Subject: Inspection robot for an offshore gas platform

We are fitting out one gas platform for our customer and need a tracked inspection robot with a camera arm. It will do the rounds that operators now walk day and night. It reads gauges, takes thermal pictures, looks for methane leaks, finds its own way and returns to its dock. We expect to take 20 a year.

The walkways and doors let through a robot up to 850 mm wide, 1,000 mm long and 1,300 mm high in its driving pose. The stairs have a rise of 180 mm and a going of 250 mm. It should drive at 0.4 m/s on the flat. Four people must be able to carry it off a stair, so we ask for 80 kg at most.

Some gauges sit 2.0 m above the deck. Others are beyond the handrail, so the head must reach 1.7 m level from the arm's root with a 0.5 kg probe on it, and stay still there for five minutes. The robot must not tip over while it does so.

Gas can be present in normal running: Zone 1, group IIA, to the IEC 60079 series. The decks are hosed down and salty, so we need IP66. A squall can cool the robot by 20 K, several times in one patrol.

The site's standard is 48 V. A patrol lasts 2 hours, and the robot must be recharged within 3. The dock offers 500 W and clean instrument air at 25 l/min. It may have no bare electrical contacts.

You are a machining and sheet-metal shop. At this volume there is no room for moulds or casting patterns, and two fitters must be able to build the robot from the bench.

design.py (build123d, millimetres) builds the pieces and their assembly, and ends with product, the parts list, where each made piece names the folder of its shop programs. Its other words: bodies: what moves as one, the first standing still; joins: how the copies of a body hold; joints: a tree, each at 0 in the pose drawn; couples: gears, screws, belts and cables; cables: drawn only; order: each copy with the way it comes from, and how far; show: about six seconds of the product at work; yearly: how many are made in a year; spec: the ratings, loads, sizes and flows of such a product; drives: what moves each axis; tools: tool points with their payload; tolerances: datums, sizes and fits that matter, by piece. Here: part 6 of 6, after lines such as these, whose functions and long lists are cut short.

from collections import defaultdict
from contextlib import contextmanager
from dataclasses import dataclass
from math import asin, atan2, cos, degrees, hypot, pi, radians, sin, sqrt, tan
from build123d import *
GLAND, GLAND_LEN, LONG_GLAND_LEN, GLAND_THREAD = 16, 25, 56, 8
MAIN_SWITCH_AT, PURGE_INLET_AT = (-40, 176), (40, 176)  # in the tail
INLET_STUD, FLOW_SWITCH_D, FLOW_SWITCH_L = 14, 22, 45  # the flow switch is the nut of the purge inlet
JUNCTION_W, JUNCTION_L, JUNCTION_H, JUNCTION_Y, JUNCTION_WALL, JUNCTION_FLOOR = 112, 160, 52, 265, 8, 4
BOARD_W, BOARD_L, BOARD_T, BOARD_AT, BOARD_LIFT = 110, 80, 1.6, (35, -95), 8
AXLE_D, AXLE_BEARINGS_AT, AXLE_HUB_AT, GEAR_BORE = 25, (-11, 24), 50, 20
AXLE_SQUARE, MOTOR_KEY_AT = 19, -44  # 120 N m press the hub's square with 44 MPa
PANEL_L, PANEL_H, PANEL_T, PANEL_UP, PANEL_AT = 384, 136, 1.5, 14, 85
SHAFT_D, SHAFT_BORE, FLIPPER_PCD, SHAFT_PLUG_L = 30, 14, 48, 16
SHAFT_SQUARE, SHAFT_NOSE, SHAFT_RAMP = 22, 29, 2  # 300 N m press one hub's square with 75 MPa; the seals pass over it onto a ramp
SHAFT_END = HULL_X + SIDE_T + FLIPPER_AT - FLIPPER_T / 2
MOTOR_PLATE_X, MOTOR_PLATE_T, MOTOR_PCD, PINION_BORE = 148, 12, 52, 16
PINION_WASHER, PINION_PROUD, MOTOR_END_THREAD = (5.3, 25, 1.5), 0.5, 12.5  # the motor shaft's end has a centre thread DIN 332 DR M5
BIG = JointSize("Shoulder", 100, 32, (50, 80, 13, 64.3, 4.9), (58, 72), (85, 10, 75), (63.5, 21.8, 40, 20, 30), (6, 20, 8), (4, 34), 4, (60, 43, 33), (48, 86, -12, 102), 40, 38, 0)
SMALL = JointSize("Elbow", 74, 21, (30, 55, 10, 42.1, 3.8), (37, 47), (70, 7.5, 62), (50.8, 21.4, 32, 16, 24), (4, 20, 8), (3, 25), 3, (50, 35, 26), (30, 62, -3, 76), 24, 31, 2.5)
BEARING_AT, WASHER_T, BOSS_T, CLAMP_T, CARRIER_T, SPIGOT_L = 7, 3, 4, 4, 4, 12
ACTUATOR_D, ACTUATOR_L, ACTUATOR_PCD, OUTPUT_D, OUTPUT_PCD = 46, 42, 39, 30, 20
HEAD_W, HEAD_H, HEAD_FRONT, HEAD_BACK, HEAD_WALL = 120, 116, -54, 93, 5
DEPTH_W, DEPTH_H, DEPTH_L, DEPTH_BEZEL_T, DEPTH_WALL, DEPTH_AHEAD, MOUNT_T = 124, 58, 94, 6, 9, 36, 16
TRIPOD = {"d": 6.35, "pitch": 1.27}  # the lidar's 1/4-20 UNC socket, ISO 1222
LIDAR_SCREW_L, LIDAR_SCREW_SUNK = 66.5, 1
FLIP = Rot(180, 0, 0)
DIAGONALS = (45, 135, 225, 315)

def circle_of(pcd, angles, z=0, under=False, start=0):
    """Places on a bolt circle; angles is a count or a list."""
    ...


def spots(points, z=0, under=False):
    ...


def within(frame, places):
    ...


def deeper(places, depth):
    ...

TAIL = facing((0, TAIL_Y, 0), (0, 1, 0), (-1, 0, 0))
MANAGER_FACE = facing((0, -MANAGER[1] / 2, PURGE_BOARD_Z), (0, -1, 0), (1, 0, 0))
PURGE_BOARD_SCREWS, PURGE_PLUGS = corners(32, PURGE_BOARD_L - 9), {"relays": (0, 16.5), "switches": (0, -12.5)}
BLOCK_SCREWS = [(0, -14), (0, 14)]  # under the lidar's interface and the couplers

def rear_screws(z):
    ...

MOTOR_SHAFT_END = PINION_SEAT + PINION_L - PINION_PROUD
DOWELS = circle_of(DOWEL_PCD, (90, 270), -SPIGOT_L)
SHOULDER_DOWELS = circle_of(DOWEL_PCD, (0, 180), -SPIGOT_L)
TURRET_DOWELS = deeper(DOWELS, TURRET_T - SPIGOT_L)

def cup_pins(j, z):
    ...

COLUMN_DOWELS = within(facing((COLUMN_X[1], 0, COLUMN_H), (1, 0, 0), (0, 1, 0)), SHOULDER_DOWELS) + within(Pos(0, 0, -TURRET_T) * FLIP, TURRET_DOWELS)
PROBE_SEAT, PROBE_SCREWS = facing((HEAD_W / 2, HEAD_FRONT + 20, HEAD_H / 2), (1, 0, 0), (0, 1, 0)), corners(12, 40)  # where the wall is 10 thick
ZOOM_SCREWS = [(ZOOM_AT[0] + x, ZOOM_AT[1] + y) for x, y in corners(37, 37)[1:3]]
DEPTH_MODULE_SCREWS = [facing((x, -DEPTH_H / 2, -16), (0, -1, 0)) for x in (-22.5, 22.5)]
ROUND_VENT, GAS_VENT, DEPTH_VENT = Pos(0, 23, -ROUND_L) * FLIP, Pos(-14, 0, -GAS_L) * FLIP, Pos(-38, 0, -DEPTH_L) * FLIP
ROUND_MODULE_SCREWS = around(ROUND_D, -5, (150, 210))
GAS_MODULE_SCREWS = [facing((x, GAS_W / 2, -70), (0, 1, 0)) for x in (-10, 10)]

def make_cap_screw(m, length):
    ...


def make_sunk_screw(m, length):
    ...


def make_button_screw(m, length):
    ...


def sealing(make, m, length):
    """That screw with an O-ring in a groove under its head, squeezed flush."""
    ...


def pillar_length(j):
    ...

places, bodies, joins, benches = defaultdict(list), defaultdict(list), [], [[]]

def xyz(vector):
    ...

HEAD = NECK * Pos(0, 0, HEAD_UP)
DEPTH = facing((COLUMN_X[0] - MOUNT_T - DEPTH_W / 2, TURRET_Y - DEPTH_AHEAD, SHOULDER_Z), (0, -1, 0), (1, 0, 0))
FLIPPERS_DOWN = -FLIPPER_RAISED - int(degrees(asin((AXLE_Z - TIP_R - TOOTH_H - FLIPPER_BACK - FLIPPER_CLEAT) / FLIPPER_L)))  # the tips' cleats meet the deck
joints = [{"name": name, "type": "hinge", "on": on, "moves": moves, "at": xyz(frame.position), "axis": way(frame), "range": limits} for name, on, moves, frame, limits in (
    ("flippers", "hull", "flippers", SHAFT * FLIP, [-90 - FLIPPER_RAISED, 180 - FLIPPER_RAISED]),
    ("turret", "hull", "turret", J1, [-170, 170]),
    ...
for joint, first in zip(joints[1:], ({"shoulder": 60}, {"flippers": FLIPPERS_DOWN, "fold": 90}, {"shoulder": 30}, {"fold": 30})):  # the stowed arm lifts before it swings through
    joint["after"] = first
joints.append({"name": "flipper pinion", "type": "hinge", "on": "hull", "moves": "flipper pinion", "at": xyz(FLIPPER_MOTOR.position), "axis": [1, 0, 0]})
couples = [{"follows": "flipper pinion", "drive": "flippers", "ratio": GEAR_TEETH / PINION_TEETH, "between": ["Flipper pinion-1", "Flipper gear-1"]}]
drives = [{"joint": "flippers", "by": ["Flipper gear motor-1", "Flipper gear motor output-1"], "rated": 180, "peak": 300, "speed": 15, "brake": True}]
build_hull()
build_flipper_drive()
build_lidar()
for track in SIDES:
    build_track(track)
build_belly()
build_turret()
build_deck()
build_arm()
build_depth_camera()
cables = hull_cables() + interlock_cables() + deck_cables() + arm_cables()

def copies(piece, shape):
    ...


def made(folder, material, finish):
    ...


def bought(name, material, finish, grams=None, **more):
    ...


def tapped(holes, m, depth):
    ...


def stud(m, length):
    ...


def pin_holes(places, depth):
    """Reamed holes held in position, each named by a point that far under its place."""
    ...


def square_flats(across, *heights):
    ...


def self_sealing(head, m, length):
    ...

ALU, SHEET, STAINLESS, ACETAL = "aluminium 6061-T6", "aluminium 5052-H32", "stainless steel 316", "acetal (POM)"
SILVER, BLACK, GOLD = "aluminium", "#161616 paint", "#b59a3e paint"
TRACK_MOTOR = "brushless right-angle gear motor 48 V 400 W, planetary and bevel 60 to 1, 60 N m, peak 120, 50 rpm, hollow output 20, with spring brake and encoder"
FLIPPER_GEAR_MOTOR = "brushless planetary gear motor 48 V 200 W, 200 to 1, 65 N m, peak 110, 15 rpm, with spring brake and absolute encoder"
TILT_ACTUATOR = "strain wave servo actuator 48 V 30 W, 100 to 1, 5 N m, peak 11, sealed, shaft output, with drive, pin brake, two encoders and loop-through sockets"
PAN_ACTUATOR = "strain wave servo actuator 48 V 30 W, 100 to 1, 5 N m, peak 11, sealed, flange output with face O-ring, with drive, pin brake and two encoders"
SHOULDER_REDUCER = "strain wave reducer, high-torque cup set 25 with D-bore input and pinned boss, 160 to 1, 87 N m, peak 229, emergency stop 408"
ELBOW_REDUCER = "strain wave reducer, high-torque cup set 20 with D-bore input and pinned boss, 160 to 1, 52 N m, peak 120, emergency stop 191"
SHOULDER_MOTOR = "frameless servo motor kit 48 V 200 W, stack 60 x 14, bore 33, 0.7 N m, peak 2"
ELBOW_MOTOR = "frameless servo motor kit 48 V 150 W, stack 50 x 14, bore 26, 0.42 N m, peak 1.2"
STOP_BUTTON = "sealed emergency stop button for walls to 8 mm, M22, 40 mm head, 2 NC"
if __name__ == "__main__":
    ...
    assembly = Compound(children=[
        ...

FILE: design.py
        *copies("Sunk screw M8x50", make_sunk_screw(8, 50)),  # Sunk screw M8x50
        *copies("Sealing button screw M3x8", sealing(make_button_screw, 3, 8)),  # Sealing button screw M3x8
        *copies("Sealing button screw M4x8", sealing(make_button_screw, 4, 8)),  # Sealing button screw M4x8
        *copies("Sealing button screw M5x10", sealing(make_button_screw, 5, 10)),  # Sealing button screw M5x10
        *copies("Sealing cap screw M3x25", sealing(make_cap_screw, 3, 25)),  # Sealing cap screw M3x25
        *copies("Sealing cap screw M4x10", sealing(make_cap_screw, 4, 10)),  # Sealing cap screw M4x10
        *copies("Sealing sunk screw M3x8", sealing(make_sunk_screw, 3, 8)),  # Sealing sunk screw M3x8
        *copies("Sealing sunk screw M3x10", sealing(make_sunk_screw, 3, 10)),  # Sealing sunk screw M3x10
        *copies("Sealing sunk screw M3x12", sealing(make_sunk_screw, 3, 12)),  # Sealing sunk screw M3x12
        *copies("Sealing sunk screw M4x16", sealing(make_sunk_screw, 4, 16)),  # Sealing sunk screw M4x16
        *copies("Sealing sunk screw M5x16", sealing(make_sunk_screw, 5, 16)),  # Sealing sunk screw M5x16
        *copies("Sealing sunk screw M5x30", sealing(make_sunk_screw, 5, 30)),  # Sealing sunk screw M5x30
    ])

product = {
    "name": "Tracked inspection robot with folding camera arm",
    "yearly": 20,
    "pieces": {
        "Right side plate": made("right_side_plate", ALU, SILVER),
        "Left side plate": made("left_side_plate", ALU, SILVER),
        "Nose cap": made("nose_cap", ALU, SILVER),
        "Turret boss": made("turret_boss", ALU, SILVER),
        "Front gusset": made("front_gusset", ALU, SILVER),
        "Side gusset": made("side_gusset", ALU, SILVER),
        "Deck hatch": made("deck_hatch", ALU, SILVER),
        "Junction box": made("junction_box", ALU, SILVER),
        "Junction lid": made("junction_lid", ALU, SILVER),
        "Battery box": made("battery_box", ALU, SILVER),
        "Battery lid": made("battery_lid", ALU, SILVER),
        "Tray": made("tray", ALU, SILVER),
        "Belly plate": made("belly_plate", ALU, SILVER),
        "Hull tub": made("hull_tub", SHEET, SILVER),
        "Hull roof": made("hull_roof", SHEET, SILVER),
        "Hood": made("hood", SHEET, SILVER),
        "Cheek cover": made("cheek_cover", SHEET, SILVER),
        "Nose panel": made("nose_panel", SHEET, "#1f4f9a paint"),
        "Battery mat": made("battery_mat", "rubber EPDM", "black rubber"),
        "Power board": made("power_board", "FR4", "green plastic"),
        "Spindle": made("spindle", ALU, SILVER),
        "Axle housing": made("axle_housing", ALU, SILVER),
        "Tension block": made("tension_block", ALU, SILVER),
        "Flipper plate": made("flipper_plate", ALU, SILVER),
        "Flipper hub": made("flipper_hub", ALU, SILVER),
        "Motor plate": made("motor_plate", ALU, SILVER),
        "Motor post": made("motor_post", ALU, SILVER),
        "Rear hub": made("rear_hub", ALU, BLACK),
        "Front hub": made("front_hub", ALU, BLACK),
        "Wheel spacer": made("wheel_spacer", ALU, BLACK),
        "Idler sprocket": made("idler_sprocket", ALU, BLACK),
        "Sensor clamp": made("sensor_clamp", ALU, BLACK),
        "Clamp strap": made("clamp_strap", ALU, BLACK),
        "Rear axle": made("rear_axle", STAINLESS, "stainless steel"),
        "Axle spacer": made("axle_spacer", STAINLESS, "stainless steel"),
        "Seal sleeve": made("seal_sleeve", STAINLESS, "stainless steel"),
        "Hub cap": made("hub_cap", STAINLESS, "stainless steel"),
        "Tip axle": made("tip_axle", STAINLESS, "stainless steel"),
        "Idler stub": made("idler_stub", STAINLESS, "stainless steel"),
        "Tilt shaft": made("tilt_shaft", STAINLESS, "stainless steel"),
        "Flipper shaft": made("flipper_shaft", "stainless steel 420", "ground steel"),
        "Rear wheel face": made("rear_wheel_face", ALU, GOLD),
        "Flipper wheel face": made("flipper_wheel_face", ALU, GOLD),
        "Skid rail": made("skid_rail", ACETAL, "light grey plastic"),
        "Sprocket": made("sprocket", ACETAL, "black plastic"),
        "Top rail": made("top_rail", ACETAL, "black plastic"),
        "Tip wheel": made("tip_wheel", ACETAL, "black plastic"),
        "Side panel": made("side_panel", SHEET, "#dcd68c paint"),
        "Belt guide": made("belt_guide", "PA12", "black plastic"),
        "Flipper gear": made("flipper_gear", "case-hardening steel 16MnCr5", "blackened steel"),
        "Flipper pinion": made("flipper_pinion", "case-hardening steel 16MnCr5", "blackened steel"),
        "Turret hub": made("turret_hub", STAINLESS, "stainless steel"),
        "Shoulder hub": made("shoulder_hub", STAINLESS, "stainless steel"),
        "Elbow hub": made("elbow_hub", STAINLESS, "stainless steel"),
        "Turret ring": made("turret_ring", ALU, SILVER),
        "Shoulder ring": made("shoulder_ring", ALU, SILVER),
        "Elbow ring": made("elbow_ring", ALU, SILVER),
        "Turret housing": made("turret_housing", ALU, SILVER),
        "Shoulder housing": made("shoulder_housing", ALU, SILVER),
        "Fold housing": made("fold_housing", ALU, SILVER),
        "Elbow housing": made("elbow_housing", ALU, SILVER),
        "Shoulder cap": made("shoulder_cap", ALU, SILVER),
        "Elbow cap": made("elbow_cap", ALU, SILVER),
        "Shoulder gasket": made("shoulder_gasket", "rubber NBR", "black rubber"),
        "Elbow gasket": made("elbow_gasket", "rubber NBR", "black rubber"),
        "Shoulder motor carrier": made("shoulder_motor_carrier", ALU, SILVER),
        "Elbow motor carrier": made("elbow_motor_carrier", ALU, SILVER),
        "Shoulder cable sleeve": made("shoulder_cable_sleeve", "stainless steel 304", "stainless steel"),
        "Elbow cable sleeve": made("elbow_cable_sleeve", "stainless steel 304", "stainless steel"),
        "Shoulder bearing washer": made("shoulder_bearing_washer", "stainless steel 303", "stainless steel"),
        "Elbow bearing washer": made("elbow_bearing_washer", "stainless steel 303", "stainless steel"),
        "Shoulder cup clamp": made("shoulder_cup_clamp", "stainless steel 303", "stainless steel"),
        "Elbow cup clamp": made("elbow_cup_clamp", "stainless steel 303", "stainless steel"),
        "Shoulder rotor shaft": made("shoulder_rotor_shaft", "stainless steel 303", "stainless steel"),
        "Elbow rotor shaft": made("elbow_rotor_shaft", "stainless steel 303", "stainless steel"),
        "Column": made("column", ALU, SILVER),
        "Bend": made("bend", ALU, SILVER),
        "Link collar": made("link_collar", ALU, SILVER),
        "Forearm collar": made("forearm_collar", ALU, SILVER),
        "Wrist collar": made("wrist_collar", ALU, SILVER),
        "Cable boss": made("cable_boss", ALU, SILVER),
        "Lower tube": made("lower_tube", ALU, SILVER),
        "Middle tube": made("middle_tube", ALU, SILVER),
        "Forearm tube": made("forearm_tube", ALU, SILVER),
        "Fork": made("fork", ALU, SILVER),
        "Tilt barrel": made("tilt_barrel", ALU, SILVER),
        "Neck": made("neck", ALU, SILVER),
        "Neck flange": made("neck_flange", ALU, SILVER),
        "Head box": made("head_box", ALU, SILVER),
        "Head bezel": made("head_bezel", ALU, SILVER),
        "Head back": made("head_back", ALU, SILVER),
        "Head mask": made("head_mask", SHEET, "#24406a paint"),
        "Round barrel": made("round_barrel", ALU, SILVER),
        "Round bezel": made("round_bezel", ALU, SILVER),
        "Gas box": made("gas_box", ALU, SILVER),
        "Gas bezel": made("gas_bezel", ALU, SILVER),
        "Depth box": made("depth_box", ALU, SILVER),
        "Depth bezel": made("depth_bezel", ALU, SILVER),
        "Camera mount": made("camera_mount", ALU, SILVER),
        "Lidar pedestal": made("lidar_pedestal", ALU, SILVER),
        "Lidar lid": made("lidar_lid", ALU, SILVER),
        "Lidar riser": made("lidar_riser", ALU, SILVER),
        "Lidar base": made("lidar_base", ALU, SILVER),
        "Lidar boss": made("lidar_boss", ALU, SILVER),
        "Lidar cap": made("lidar_cap", ALU, SILVER),
        "Pinion bridge": made("pinion_bridge", ALU, SILVER),
        "Window cushion": made("window_cushion", "foam", "black rubber"),
        "Purge board": made("purge_board", "FR4", "green plastic"),
        "Main belt": bought("cleated timing belt 1764-14M, 86 wide, conductive corded rubber, guide rib", "rubber", "black rubber", 2700),
        "Flipper belt": bought("cleated timing belt 1078-14M, 56 wide, conductive corded rubber, guide rib", "rubber", "black rubber", 720),
        "Tilt belt": bought("timing belt HTD 330-5M, 15 wide", "rubber", "black rubber", 19),
        "Tilt pulley": bought("timing pulley HTD 5M, 26 teeth, D-bore 17", "aluminium", "aluminium", 38),
        "Motor pulley": bought("timing pulley HTD 5M, 13 teeth, D-bore 10", "steel", "steel", 19),
        "Track gear motor": bought(TRACK_MOTOR, "aluminium", "black paint", 2500, threads=tapped(rear_screws(0), 5, 11)),
        "Track gear motor output": bought(TRACK_MOTOR, "steel", "steel", 320),
        "Flipper gear motor": bought(FLIPPER_GEAR_MOTOR, "aluminium", "black paint", 2100, threads=tapped(circle_of(MOTOR_PCD, DIAGONALS), 5, 10)),
        "Flipper gear motor output": bought(FLIPPER_GEAR_MOTOR, "steel", "steel", 170, threads=tapped([Pos(0, 0, MOTOR_SHAFT_END)], 5, MOTOR_END_THREAD)),
        "Tilt actuator": bought(TILT_ACTUATOR, "aluminium", "black paint", 190, threads=tapped(circle_of(ACTUATOR_PCD, DIAGONALS), 3, 6)),
        "Tilt actuator output": bought(TILT_ACTUATOR, "steel", "steel", 60),
        "Pan actuator": bought(PAN_ACTUATOR, "aluminium", "black paint", 190, threads=tapped(circle_of(ACTUATOR_PCD, DIAGONALS), 3, 6)),
        "Pan actuator output": bought(PAN_ACTUATOR, "steel", "steel", 60, threads=tapped(circle_of(OUTPUT_PCD, 4, HEAD_WALL + 2), 3, 6)),
        "Shoulder circular spline": bought(SHOULDER_REDUCER, "cast iron", "grey steel", 210),
        "Shoulder flexspline": bought(SHOULDER_REDUCER, "alloy steel", "bright steel", 84),
        "Shoulder wave generator": bought(SHOULDER_REDUCER, "bearing steel", "bright steel", 110),
        "Shoulder motor stator": bought(SHOULDER_MOTOR, "electrical steel", "copper", 150),
        "Shoulder motor rotor": bought(SHOULDER_MOTOR, "steel", "nickel", 50),
        "Shoulder crossed roller inner ring": bought("crossed roller bearing 50 x 80 x 13, split outer ring, 20.9 kN", "bearing steel", "ground steel", 113.2),
        "Shoulder crossed roller outer ring": bought("crossed roller bearing 50 x 80 x 13, split outer ring, 20.9 kN", "bearing steel", "ground steel", 156.8),
        "Shoulder seal": bought("rotary shaft seal 58 x 72 x 4, FKM", "rubber FKM", "brown rubber"),
        "Shoulder brake": bought("thin spring-applied brake 1.6 N m, 24 V, floating disc with D-bore 17, 60 x 10", "steel", "blackened steel", 150),
        "Shoulder brake disc": bought("thin spring-applied brake 1.6 N m, 24 V, floating disc with D-bore 17, 60 x 10", "steel", "grey steel", 20),
        "Shoulder servo drive": bought("ring servo drive board 48 V 20 A peak, with two encoder readers, brake output, safe torque off and loop-through sockets", "FR4", "green plastic", 40),
        "Shoulder cap pillar": bought("male-female hexagon standoff M3 x 20 + 20", "brass", "nickel", threads=stud(3, 20) + tapped([Pos(0, 0, pillar_length(BIG))], 3, 6.5)),
        "Shoulder O-ring": bought("ORING 82x1.5", "rubber FKM", "black rubber"),
        "Elbow circular spline": bought(ELBOW_REDUCER, "cast iron", "grey steel", 130),
        "Elbow flexspline": bought(ELBOW_REDUCER, "alloy steel", "bright steel", 50),
        "Elbow wave generator": bought(ELBOW_REDUCER, "bearing steel", "bright steel", 65),
        "Elbow motor stator": bought(ELBOW_MOTOR, "electrical steel", "copper", 100),
        "Elbow motor rotor": bought(ELBOW_MOTOR, "steel", "nickel", 36),
        "Elbow crossed roller inner ring": bought("crossed roller bearing 30 x 55 x 10, split outer ring, 8.36 kN", "bearing steel", "ground steel", 49.3),
        "Elbow crossed roller outer ring": bought("crossed roller bearing 30 x 55 x 10, split outer ring, 8.36 kN", "bearing steel", "ground steel", 70.7),
        "Elbow seal": bought("rotary shaft seal 37 x 47 x 4, FKM", "rubber FKM", "brown rubber"),
        "Elbow brake": bought("thin spring-applied brake 0.9 N m, 24 V, floating disc with D-bore 17, 50 x 10", "steel", "blackened steel", 100),
        "Elbow brake disc": bought("thin spring-applied brake 0.9 N m, 24 V, floating disc with D-bore 17, 50 x 10", "steel", "grey steel", 14),
        "Elbow servo drive": bought("ring servo drive board 48 V 15 A peak, with two encoder readers, brake output, safe torque off and loop-through sockets", "FR4", "green plastic", 32),
        "Elbow cap pillar": bought("male-female hexagon standoff M3 x 17 + 20", "brass", "nickel", threads=stud(3, 20) + tapped([Pos(0, 0, pillar_length(SMALL))], 3, 6.5)),
        "Elbow O-ring": bought("ORING 67x1.5", "rubber FKM", "black rubber"),
        "Bearing 6205 inner ring": bought("BEARING 6205", "stainless steel 420", "ground steel", 45),
        "Bearing 6205 outer ring": bought("BEARING 6205", "stainless steel 420", "ground steel", 85),
        "Bearing 6805 inner ring": bought("BEARING 6805", "stainless steel 420", "ground steel", 9),
        "Bearing 6805 outer ring": bought("BEARING 6805", "stainless steel 420", "ground steel", 13),
        "Bearing 6803 inner ring": bought("BEARING 6803", "stainless steel 420", "ground steel", 3),
        "Bearing 6803 outer ring": bought("BEARING 6803", "stainless steel 420", "ground steel", 5),
        "Bearing 6701 inner ring": bought("thin section bearing 6701-2RS, 12 x 18 x 4", "stainless steel 420", "ground steel", 1),
        "Bearing 6701 outer ring": bought("thin section bearing 6701-2RS, 12 x 18 x 4", "stainless steel 420", "ground steel", 2),
        "Bearing 6806 inner ring": bought("thin section bearing 6806-2RS, 30 x 42 x 7", "stainless steel 420", "ground steel", 10),
        "Bearing 6806 outer ring": bought("thin section bearing 6806-2RS, 30 x 42 x 7", "stainless steel 420", "ground steel", 16),
        "Bearing 6906 inner ring": bought("ball bearing 6906-2RS, 30 x 47 x 9, 7.2 kN, static 5", "bearing steel", "ground steel", 18),
        "Bearing 6906 outer ring": bought("ball bearing 6906-2RS, 30 x 47 x 9, 7.2 kN, static 5", "bearing steel", "ground steel", 31),
        "Bearing 6810 inner ring": bought("thin section bearing 6810-2RS, 50 x 65 x 7", "stainless steel 420", "ground steel", 21),
        "Bearing 6810 outer ring": bought("thin section bearing 6810-2RS, 50 x 65 x 7", "stainless steel 420", "ground steel", 31),
        "Axle seal": bought("rotary shaft seal 30 x 52 x 7, FKM", "rubber FKM", "brown rubber"),
        "Shaft seal": bought("rotary shaft seal 30 x 40 x 7, FKM", "rubber FKM", "brown rubber"),
        "Tilt seal": bought("rotary shaft seal 17 x 24 x 3, FKM", "rubber FKM", "brown rubber"),
        "Motor encoder ring": bought("magnetic encoder ring 26 x 32 on a steel hub, bore 15, motor side", "steel", "black plastic", 11),
        "Output encoder ring": bought("magnetic encoder ring 12 x 20, absolute, output side", "ferrite", "black plastic", 2),
        "Key 8x7x45": bought("parallel key DIN6885 A 8 x 7 x 45, hardened", "stainless steel 420", "steel"),
        "Key 6x6x40": bought("parallel key DIN6885 A 6 x 6 x 40, hardened", "stainless steel 420", "steel"),
        "Circlip": bought("shaft circlip DIN 471 50 x 2", "stainless spring steel 301", "steel", flexible=True),
        "Jam nut": bought("ISO4035 M6", "stainless steel 316", "stainless steel"),
        "Lock nut": bought("ISO7040 M8", "stainless steel 316", "stainless steel"),
        "Panel standoff": bought("male-female hexagon standoff M5 x 85 + 7.5", "aluminium", "aluminium", threads=stud(5, 7.5) + tapped([Pos(0, 0, PANEL_AT)], 5, 10.5)),
        "Board standoff": bought("male-female hexagon standoff M3 x 8 + 4.5", "brass", "nickel", threads=stud(3, 4.5) + tapped([Pos(0, 0, BOARD_LIFT)], 3, 6.5)),
        "Link coupler": bought("potted single-pair Ethernet switch, 4 ports with power, 24 V 1 W", "PA6", "black plastic", 10),
        "Trunk coupler": bought("single-pair Ethernet switch, 3 ports, 24 V 1 W, with 12 V 6 W converter and through terminals", "PA6", "black plastic", 55, threads=tapped(spots(BLOCK_SCREWS, under=True), 3, 6)),
        "Head coupler": bought("Ethernet switch, one single-pair and two 100BASE-TX ports, 24 V 1 W, with 5 V 5 W converter and through terminals 15 A", "PA6", "black plastic", 30, threads=tapped(spots(BLOCK_SCREWS, under=True), 3, 6)),
        "Control plug": bought("keyed crimp plug, 8 ways at 2 mm pitch, 4 A, 8 x 4.5", "PA6", "white plastic", 1),
        "Power plug": bought("keyed crimp plug, 2 ways for 1.5 mm2, 60 V 15 A, 7 x 4.5", "PA6", "yellow plastic", 1),
        "Gland": bought("flameproof cable gland M16 x 1.5, cable 5 to 9 mm, IP68", "stainless steel 316", "stainless steel", 35, threads=stud(GLAND, GLAND_THREAD)),
        "Conduit fitting": bought("gas-tight conduit fitting M16 x 1.5, bore 9.5, IP68", "aluminium", "aluminium", 15, threads=stud(GLAND, GLAND_THREAD)),
        "Long conduit fitting": bought("gas-tight conduit fitting M16 x 1.5, long, bore 9.5, IP68", "aluminium", "aluminium", 28, threads=stud(GLAND, GLAND_THREAD)),
        "Head window": bought("chemically toughened glass 102 x 98 x 5, with a cut-out of 22 square, R5.2", "glass", "clear"),
        "Thermal window": bought("stepped germanium window 27 x 27 x 6.5, coated for 8 to 14 um", "germanium", "#c9cf8a paint", 18),
        "Depth window": bought("tempered glass 104 x 40 x 4", "glass", "clear"),
        "Gas window": bought("tempered glass disc 56 x 5", "glass", "clear"),
        "Round window": bought("tempered glass disc 60 x 5", "glass", "clear"),
        "Lidar glass": bought("borosilicate glass tube 148 x 4 x 60, ground outside to 0.2", "glass", "clear"),
        "Zoom camera": bought("zoom camera block 20x with Ethernet encoder and 24 V input, 6 W", "aluminium", "#101c36 paint", 230, threads=tapped(spots(ZOOM_SCREWS), 3, 6)),
        "Thermal camera": bought("thermal camera core 384 x 288 with Ethernet video board, 5 V 2 W", "aluminium", "black paint", 50),
        "Round camera": bought("low-light camera module with coated lens, 24 V 4 W", "aluminium", "#1d5a2a paint", 220, threads=tapped(deeper(ROUND_MODULE_SCREWS, 5), 3, 6)),
        "Gas detector": bought("laser methane detector module, 24 V 3 W", "aluminium", "dark grey paint", 200, threads=tapped(deeper(GAS_MODULE_SCREWS, 5), 3, 6)),
        "Depth camera": bought("stereo depth camera module, 12 V 4 W", "aluminium", "black paint", 110, threads=tapped(deeper(DEPTH_MODULE_SCREWS, DEPTH_WALL), 3, 6)),
        "Lidar": bought("16-line lidar sensor 103 x 72, 12 V 8 W", "aluminium", "#1c3350 paint", 830, threads=[{"male": False, **TRIPOD, "from": [0, 0, 0], "to": [0, 0, 7.1]}]),
        "Lidar screw": bought("self-sealing countersunk socket screw 1/4-20 UNC, cut to 66.5", "stainless steel 316", "stainless steel", threads=[{"male": True, **TRIPOD, "from": [0, 0, -40], "to": [0, 0, -LIDAR_SCREW_L]}]),
        "Dowel pin": bought("hardened dowel pin ISO8734 5x16", "stainless steel 420", "ground steel"),
        "Shoulder cup pin": bought("hardened dowel pin ISO8734 4x12", "bearing steel", "ground steel"),
        "Elbow cup pin": bought("hardened dowel pin ISO8734 3x12", "bearing steel", "ground steel"),
        "Compression limiter": bought("knurled compression limiter with head, 5.5 x 8 x 15", "stainless steel 316", "stainless steel"),
        "Shaft plug": bought("threaded reducing insert M16 x 1.5 to M8, 16 long", "stainless steel 316", "stainless steel",
                             threads=stud(GLAND, -SHAFT_PLUG_L) + tapped([Pos(0, 0, SHAFT_PLUG_L)], 8, SHAFT_PLUG_L)),
        "Pinion washer": bought("penny washer M5, 25 x 1.5", "stainless steel 316", "stainless steel"),
        "Large washer": bought("large washer ISO7093 M6, 18 x 1.6", "stainless steel 316", "stainless steel"),
        "Turret O-ring": bought("ORING 97x1.5", "rubber FKM", "black rubber"),
        "Round O-ring": bought("ORING 75x1.5", "rubber FKM", "black rubber"),
        "Shoulder hub O-ring": bought("ORING 61x1.5", "rubber FKM", "black rubber"),
        "Elbow hub O-ring": bought("ORING 51x1.5", "rubber FKM", "black rubber"),
        "Post O-ring": bought("ORING 12x1.5", "rubber FKM", "black rubber"),
        "Belly O-ring": bought("FKM O-ring, 601 inside, cord 3, laid in its groove", "rubber FKM", "black rubber"),
        "Hatch O-ring": bought("FKM O-ring, 264 inside, cord 3, laid in its groove", "rubber FKM", "black rubber"),
        "Cartridge O-ring": bought("FKM O-ring, 88 inside, cord 1.5, laid in its groove", "rubber FKM", "black rubber"),
        "Rear drive O-ring": bought("FKM O-ring, 98 inside, cord 1.5, laid in its groove", "rubber FKM", "black rubber"),
        "Junction O-ring": bought("FKM O-ring, 149 inside, cord 1.5, laid in its groove", "rubber FKM", "black rubber"),
        "Head front O-ring": bought("FKM O-ring, 127 inside, cord 1.5, laid in its groove", "rubber FKM", "black rubber"),
        "Head back O-ring": bought("FKM O-ring, 132 inside, cord 1.5, laid in its groove", "rubber FKM", "black rubber"),
        "Gas box O-ring": bought("FKM O-ring, 71 inside, cord 1.5, laid in its groove", "rubber FKM", "black rubber"),
        "Depth box O-ring": bought("FKM O-ring, 92 inside, cord 1.5, laid in its groove", "rubber FKM", "black rubber"),
        "Lidar O-ring": bought("FKM O-ring, 140 inside, cord 1.5, laid in its groove", "rubber FKM", "black rubber"),
        "Dome antenna": bought("LTE and GNSS dome antenna, M16 stud", "ASA", "black plastic", 180, threads=stud(GLAND, GLAND_THREAD)),
        "Whip antenna": bought("Wi-Fi whip antenna, M16 stud", "PA6", "black plastic", 40, threads=stud(GLAND, GLAND_THREAD)),
        "Pressure switch": bought("two-pole differential pressure switch, opens under 200 Pa, M16", "stainless steel 316", "stainless steel", 35, threads=stud(GLAND, GLAND_THREAD)),
        "Purge switch": bought("differential pressure switch, closes over 2.3 kPa, M16", "stainless steel 316", "stainless steel", 35, threads=stud(GLAND, GLAND_THREAD)),
        "Flow switch": bought("piston flow switch for air with reed contact, closes over 22 l/min, M16", "aluminium", "aluminium", 45, threads=tapped([FLIP], GLAND, 12)),
        "Fill valve": bought("gas filling check valve 200 bar with 0.3 mm restrictor, M16", "stainless steel 316", "stainless steel", 35, threads=stud(GLAND, GLAND_THREAD)),
        "Purge inlet": bought("purge air coupling plug with check valve, M16", "stainless steel 316", "stainless steel", 35, threads=stud(GLAND, INLET_STUD)),
        "Relief valve": bought("relief valve 2 kPa with 2.5 mm orifice and spark arrestor, M16", "aluminium", "aluminium", 10, threads=stud(GLAND, GLAND_THREAD)),
        "Hull relief valve": bought("flanged enclosure relief valve DN40, opens at 4 kPa, with spark arrestor", "aluminium", "aluminium", 90),
        "Earthing brush": bought("round earthing brush 29 x 26, conductive fibre on a stainless M6 stem", "stainless steel 316", "dark grey paint", 25, threads=stud(6, 6.5)),
        "Main switch": bought("sealed key switch, two poles, 60 V 1 A, M16", "stainless steel 316", "stainless steel", 40, threads=stud(GLAND, GLAND_THREAD)),
        "Stop button": bought(STOP_BUTTON, "PA6", "red plastic", 60, threads=[{"male": True, "d": 22, "pitch": 1.5, "from": [0, 0, 0], "to": [0, 0, -JUNCTION_WALL - 8]}]),
        "Stop button nut": bought(STOP_BUTTON, "PA6", "grey plastic", threads=[{"male": False, "d": 22, "pitch": 1.5, "from": [0, 0, -JUNCTION_WALL], "to": [0, 0, -JUNCTION_WALL - 5]}]),
        "Lidar interface": bought("lidar interface box, Ethernet and 12 V, with 1.5 A fuse", "PA6", "black plastic", 60, threads=tapped(spots(BLOCK_SCREWS, under=True), 3, 6)),
        "Charging coil": bought("inductive charging receiver, potted, 180 x 90 on a ferrite back, 54.6 V 500 W", "epoxy", "black plastic", 650),
        "Battery pack": bought("lithium-ion battery pack 13S4P, 48 V 20 Ah, with thermistor", "PVC", "blue plastic", 3900),
        "Protection unit": bought("BMS protection unit 13S, 48 V, with 40 A fuse and two interlock relays in series, 48 V 2 W coils", "aluminium", "dark grey paint", 400,
                                  threads=tapped(within(MANAGER_FACE, spots(PURGE_BOARD_SCREWS)), 3, 6)),
        "Servo driver": bought("servo driver 48 V 15 A, 40 A peak, CAN, brake output, safe torque off", "aluminium", "black paint", 220),
        "Converter 24 V": bought("DC converter 48 to 24 V 100 W", "aluminium", "grey paint", 170),
        "Converter 12 V": bought("DC converter 48 to 12 V 100 W", "aluminium", "grey paint", 170),
        "Computer": bought("fanless computer with IMU, two CAN ports, 5 V outputs and analogue inputs, 12 V 30 W", "aluminium", "dark grey paint", 650),
        "Router": bought("Wi-Fi and LTE router with Ethernet switch, single-pair port and a 12 V passive PoE port, 12 V 6 W", "aluminium", "blue paint", 200),
        "Contactor": bought("DC safety contactor 48 V 50 A, 24 V coil, with mirror contact", "aluminium", "black paint", 130),
        "Safety relay": bought("safety relay 24 V 2 W, two channels, monitored reset, force-guided contacts 6 A", "PA6", "yellow plastic", 150),
        "Arm terminal": bought("pluggable terminal block, 60 V 15 A, with two screened data ways", "PA6", "green plastic", 50),
        "Purge valve": bought("diaphragm demand valve, 2 bar to 1 kPa, with flow restrictor and hull pressure transmitter", "aluminium", "grey paint", 140),
        "Gas bottle": bought("carbon-wrapped gas bottle 0.4 l, 200 bar, with 0.3 mm neck restrictor, 2 bar regulator and pressure transmitter", "aluminium", "aluminium", 560),
        "Bottle clip": bought("pipe clip 60", "PP", "black plastic", 20),
        "Alloy screw M3x40": bought("ISO4762 M3x40", "alloy steel", "blackened steel"),  # class 12.9
        "Alloy screw M4x20": bought("ISO4762 M4x20", "alloy steel", "blackened steel"),  # class 12.9
        "Alloy screw M6x20": bought("ISO4762 M6x20", "alloy steel", "blackened steel"),  # class 12.9
        "Black screw M3x12": bought("ISO4762 M3x12", "stainless steel 316", "blackened steel"),
        "Black screw M5x10": bought("ISO4762 M5x10", "stainless steel 316", "blackened steel"),
        "Button screw M3x6": bought("ISO7380 M3x6", "stainless steel 316", "stainless steel"),
        "Button screw M3x8": bought("ISO7380 M3x8", "stainless steel 316", "stainless steel"),
        "Button screw M4x8": bought("ISO7380 M4x8", "stainless steel 316", "stainless steel"),
        "Button screw M5x10": bought("ISO7380 M5x10", "stainless steel 316", "stainless steel"),
        "Button screw M5x12": bought("ISO7380 M5x12", "stainless steel 316", "blackened steel"),
        "Button screw M8x60": bought("ISO7380 M8x60", "stainless steel 316", "stainless steel"),
        "Cap screw M3x10": bought("ISO4762 M3x10", "stainless steel 316", "stainless steel"),
        "Cap screw M3x12": bought("ISO4762 M3x12", "stainless steel 316", "stainless steel"),
        "Cap screw M3x20": bought("ISO4762 M3x20", "stainless steel 316", "stainless steel"),
        "Cap screw M4x10": bought("ISO4762 M4x10", "stainless steel 316", "stainless steel"),
        "Cap screw M4x12": bought("ISO4762 M4x12", "stainless steel 316", "stainless steel"),
        "Cap screw M4x16": bought("ISO4762 M4x16", "stainless steel 316", "stainless steel"),
        "Cap screw M4x20": bought("ISO4762 M4x20", "stainless steel 316", "stainless steel"),
        "Cap screw M5x16": bought("ISO4762 M5x16", "stainless steel 316", "stainless steel"),
        "Cap screw M5x20": bought("ISO4762 M5x20", "stainless steel 316", "stainless steel"),
        "Cap screw M5x25": bought("ISO4762 M5x25", "stainless steel 316", "stainless steel"),
        "Cap screw M5x55": bought("ISO4762 M5x55", "stainless steel 316", "stainless steel"),
        "Cap screw M6x14": bought("ISO4762 M6x14", "stainless steel 316", "stainless steel"),
        "Cap screw M6x20": bought("ISO4762 M6x20", "stainless steel 316", "stainless steel"),
        "Cap screw M6x25": bought("ISO4762 M6x25", "stainless steel 316", "stainless steel"),
        "Cap screw M6x40": bought("ISO4762 M6x40", "stainless steel 316", "stainless steel"),
        "Jack screw M6x90": bought("ISO4017 M6x90", "stainless steel 316", "stainless steel"),
        "Set screw M6x10": bought("ISO4026 M6x10", "stainless steel 316", "stainless steel"),
        "Sunk screw M3x8": bought("ISO10642 M3x8", "stainless steel 316", "stainless steel"),
        "Sunk screw M3x10": bought("ISO10642 M3x10", "stainless steel 316", "stainless steel"),
        "Sunk screw M3x12": bought("ISO10642 M3x12", "stainless steel 316", "stainless steel"),
        "Sunk screw M4x8": bought("ISO10642 M4x8", "stainless steel 316", "stainless steel"),
        "Sunk screw M4x12": bought("ISO10642 M4x12", "stainless steel 316", "stainless steel"),
        "Sunk screw M4x16": bought("ISO10642 M4x16", "stainless steel 316", "stainless steel"),
        "Sunk screw M5x20": bought("ISO10642 M5x20", "stainless steel 316", "stainless steel"),
        "Sunk screw M5x25": bought("ISO10642 M5x25", "stainless steel 316", "stainless steel"),
        "Sunk screw M6x20": bought("ISO10642 M6x20", "stainless steel 316", "stainless steel"),
        "Sunk screw M8x20": bought("ISO10642 M8x20", "stainless steel 316", "stainless steel"),
        "Sunk screw M8x30": bought("ISO10642 M8x30", "stainless steel 316", "stainless steel"),
        "Sunk screw M8x50": bought("ISO10642 M8x50", "stainless steel 316", "stainless steel"),
        "Sealing button screw M3x8": self_sealing("button", 3, 8),
        "Sealing button screw M4x8": self_sealing("button", 4, 8),
        "Sealing button screw M5x10": self_sealing("button", 5, 10),
        "Sealing cap screw M3x25": self_sealing("socket cap", 3, 25),
        "Sealing cap screw M4x10": self_sealing("socket cap", 4, 10),
        "Sealing sunk screw M3x8": self_sealing("countersunk", 3, 8),
        "Sealing sunk screw M3x10": self_sealing("countersunk", 3, 10),
        "Sealing sunk screw M3x12": self_sealing("countersunk", 3, 12),
        "Sealing sunk screw M4x16": self_sealing("countersunk", 4, 16),
        "Sealing sunk screw M5x16": self_sealing("countersunk", 5, 16),
        "Sealing sunk screw M5x30": self_sealing("countersunk", 5, 30),
    },
    "bodies": dict(bodies),
    "joins": joins,
    "joints": joints,
    "couples": couples,
    "drives": drives,  # in a level reach shoulder and fold work between rated and peak torque, for as long as their drives' I2t limit allows, and stand on their brakes
    "tools": [{"on": "Head box-1", "at": xyz((HEAD * PROBE_SEAT).position), "payload_kg": 0.5}],  # a probe, beside the head's own mass
    "tolerances": {
        "Rear axle": {"features": square_flats(AXLE_SQUARE, AXLE_HUB_AT + 10)},
        "Flipper shaft": {"features": square_flats(SHAFT_SQUARE, SHAFT_END - 10, 10 - SHAFT_END)},
        "Turret hub": {"features": pin_holes(cup_pins(BIG, BIG.washer), 2) + pin_holes(TURRET_DOWELS, -2)},
        "Shoulder hub": {"features": pin_holes(cup_pins(BIG, BIG.washer), 2) + pin_holes(SHOULDER_DOWELS, -2)},
        "Elbow hub": {"features": pin_holes(cup_pins(SMALL, SMALL.washer), 2) + pin_holes(DOWELS, -2)},
        "Shoulder bearing washer": {"features": pin_holes(cup_pins(BIG, BIG.boss), WASHER_T / 2)},
        "Elbow bearing washer": {"features": pin_holes(cup_pins(SMALL, SMALL.boss), WASHER_T / 2)},
        "Column": {"features": pin_holes(COLUMN_DOWELS, 2)},
        "Bend": {"features": pin_holes(DOWELS, 2)},
    },
    "cables": cables,
    "order": benches[0],
    "show": [
        {"move": {"left rear wheel": 240, "right rear wheel": 240, "flippers": FLIPPERS_DOWN}, "seconds": 1.5},
        {"move": {"shoulder": 70, "fold": 120, "elbow": 80, "tilt": -30}, "seconds": 2},
        {"move": {"turret": 60, "pan": -90, "tilt": -5}, "seconds": 1.2},
        {"move": {"turret": -45, "pan": 90, "tilt": -50}, "seconds": 1.5},
        {"move": {"turret": 0, "shoulder": 0, "fold": 0, "elbow": 0, "tilt": 0, "pan": 0}, "seconds": 1.2},
        {"move": {"flippers": 0}, "seconds": 0.6},  # only once the arm is folded
    ],
    "spec": {"grams": 80000, "volts": 48, "run_hours": 2, "ip": 66,
             "flows": [{"of": "air", "bar": 0.04, "in": xyz((TAIL * Pos(*PURGE_INLET_AT, -2 * GLAND_THREAD)).position), "out": xyz((DEPTH * DEPTH_VENT * Pos(0, 0, -2 * GLAND_THREAD)).position)}]},
}
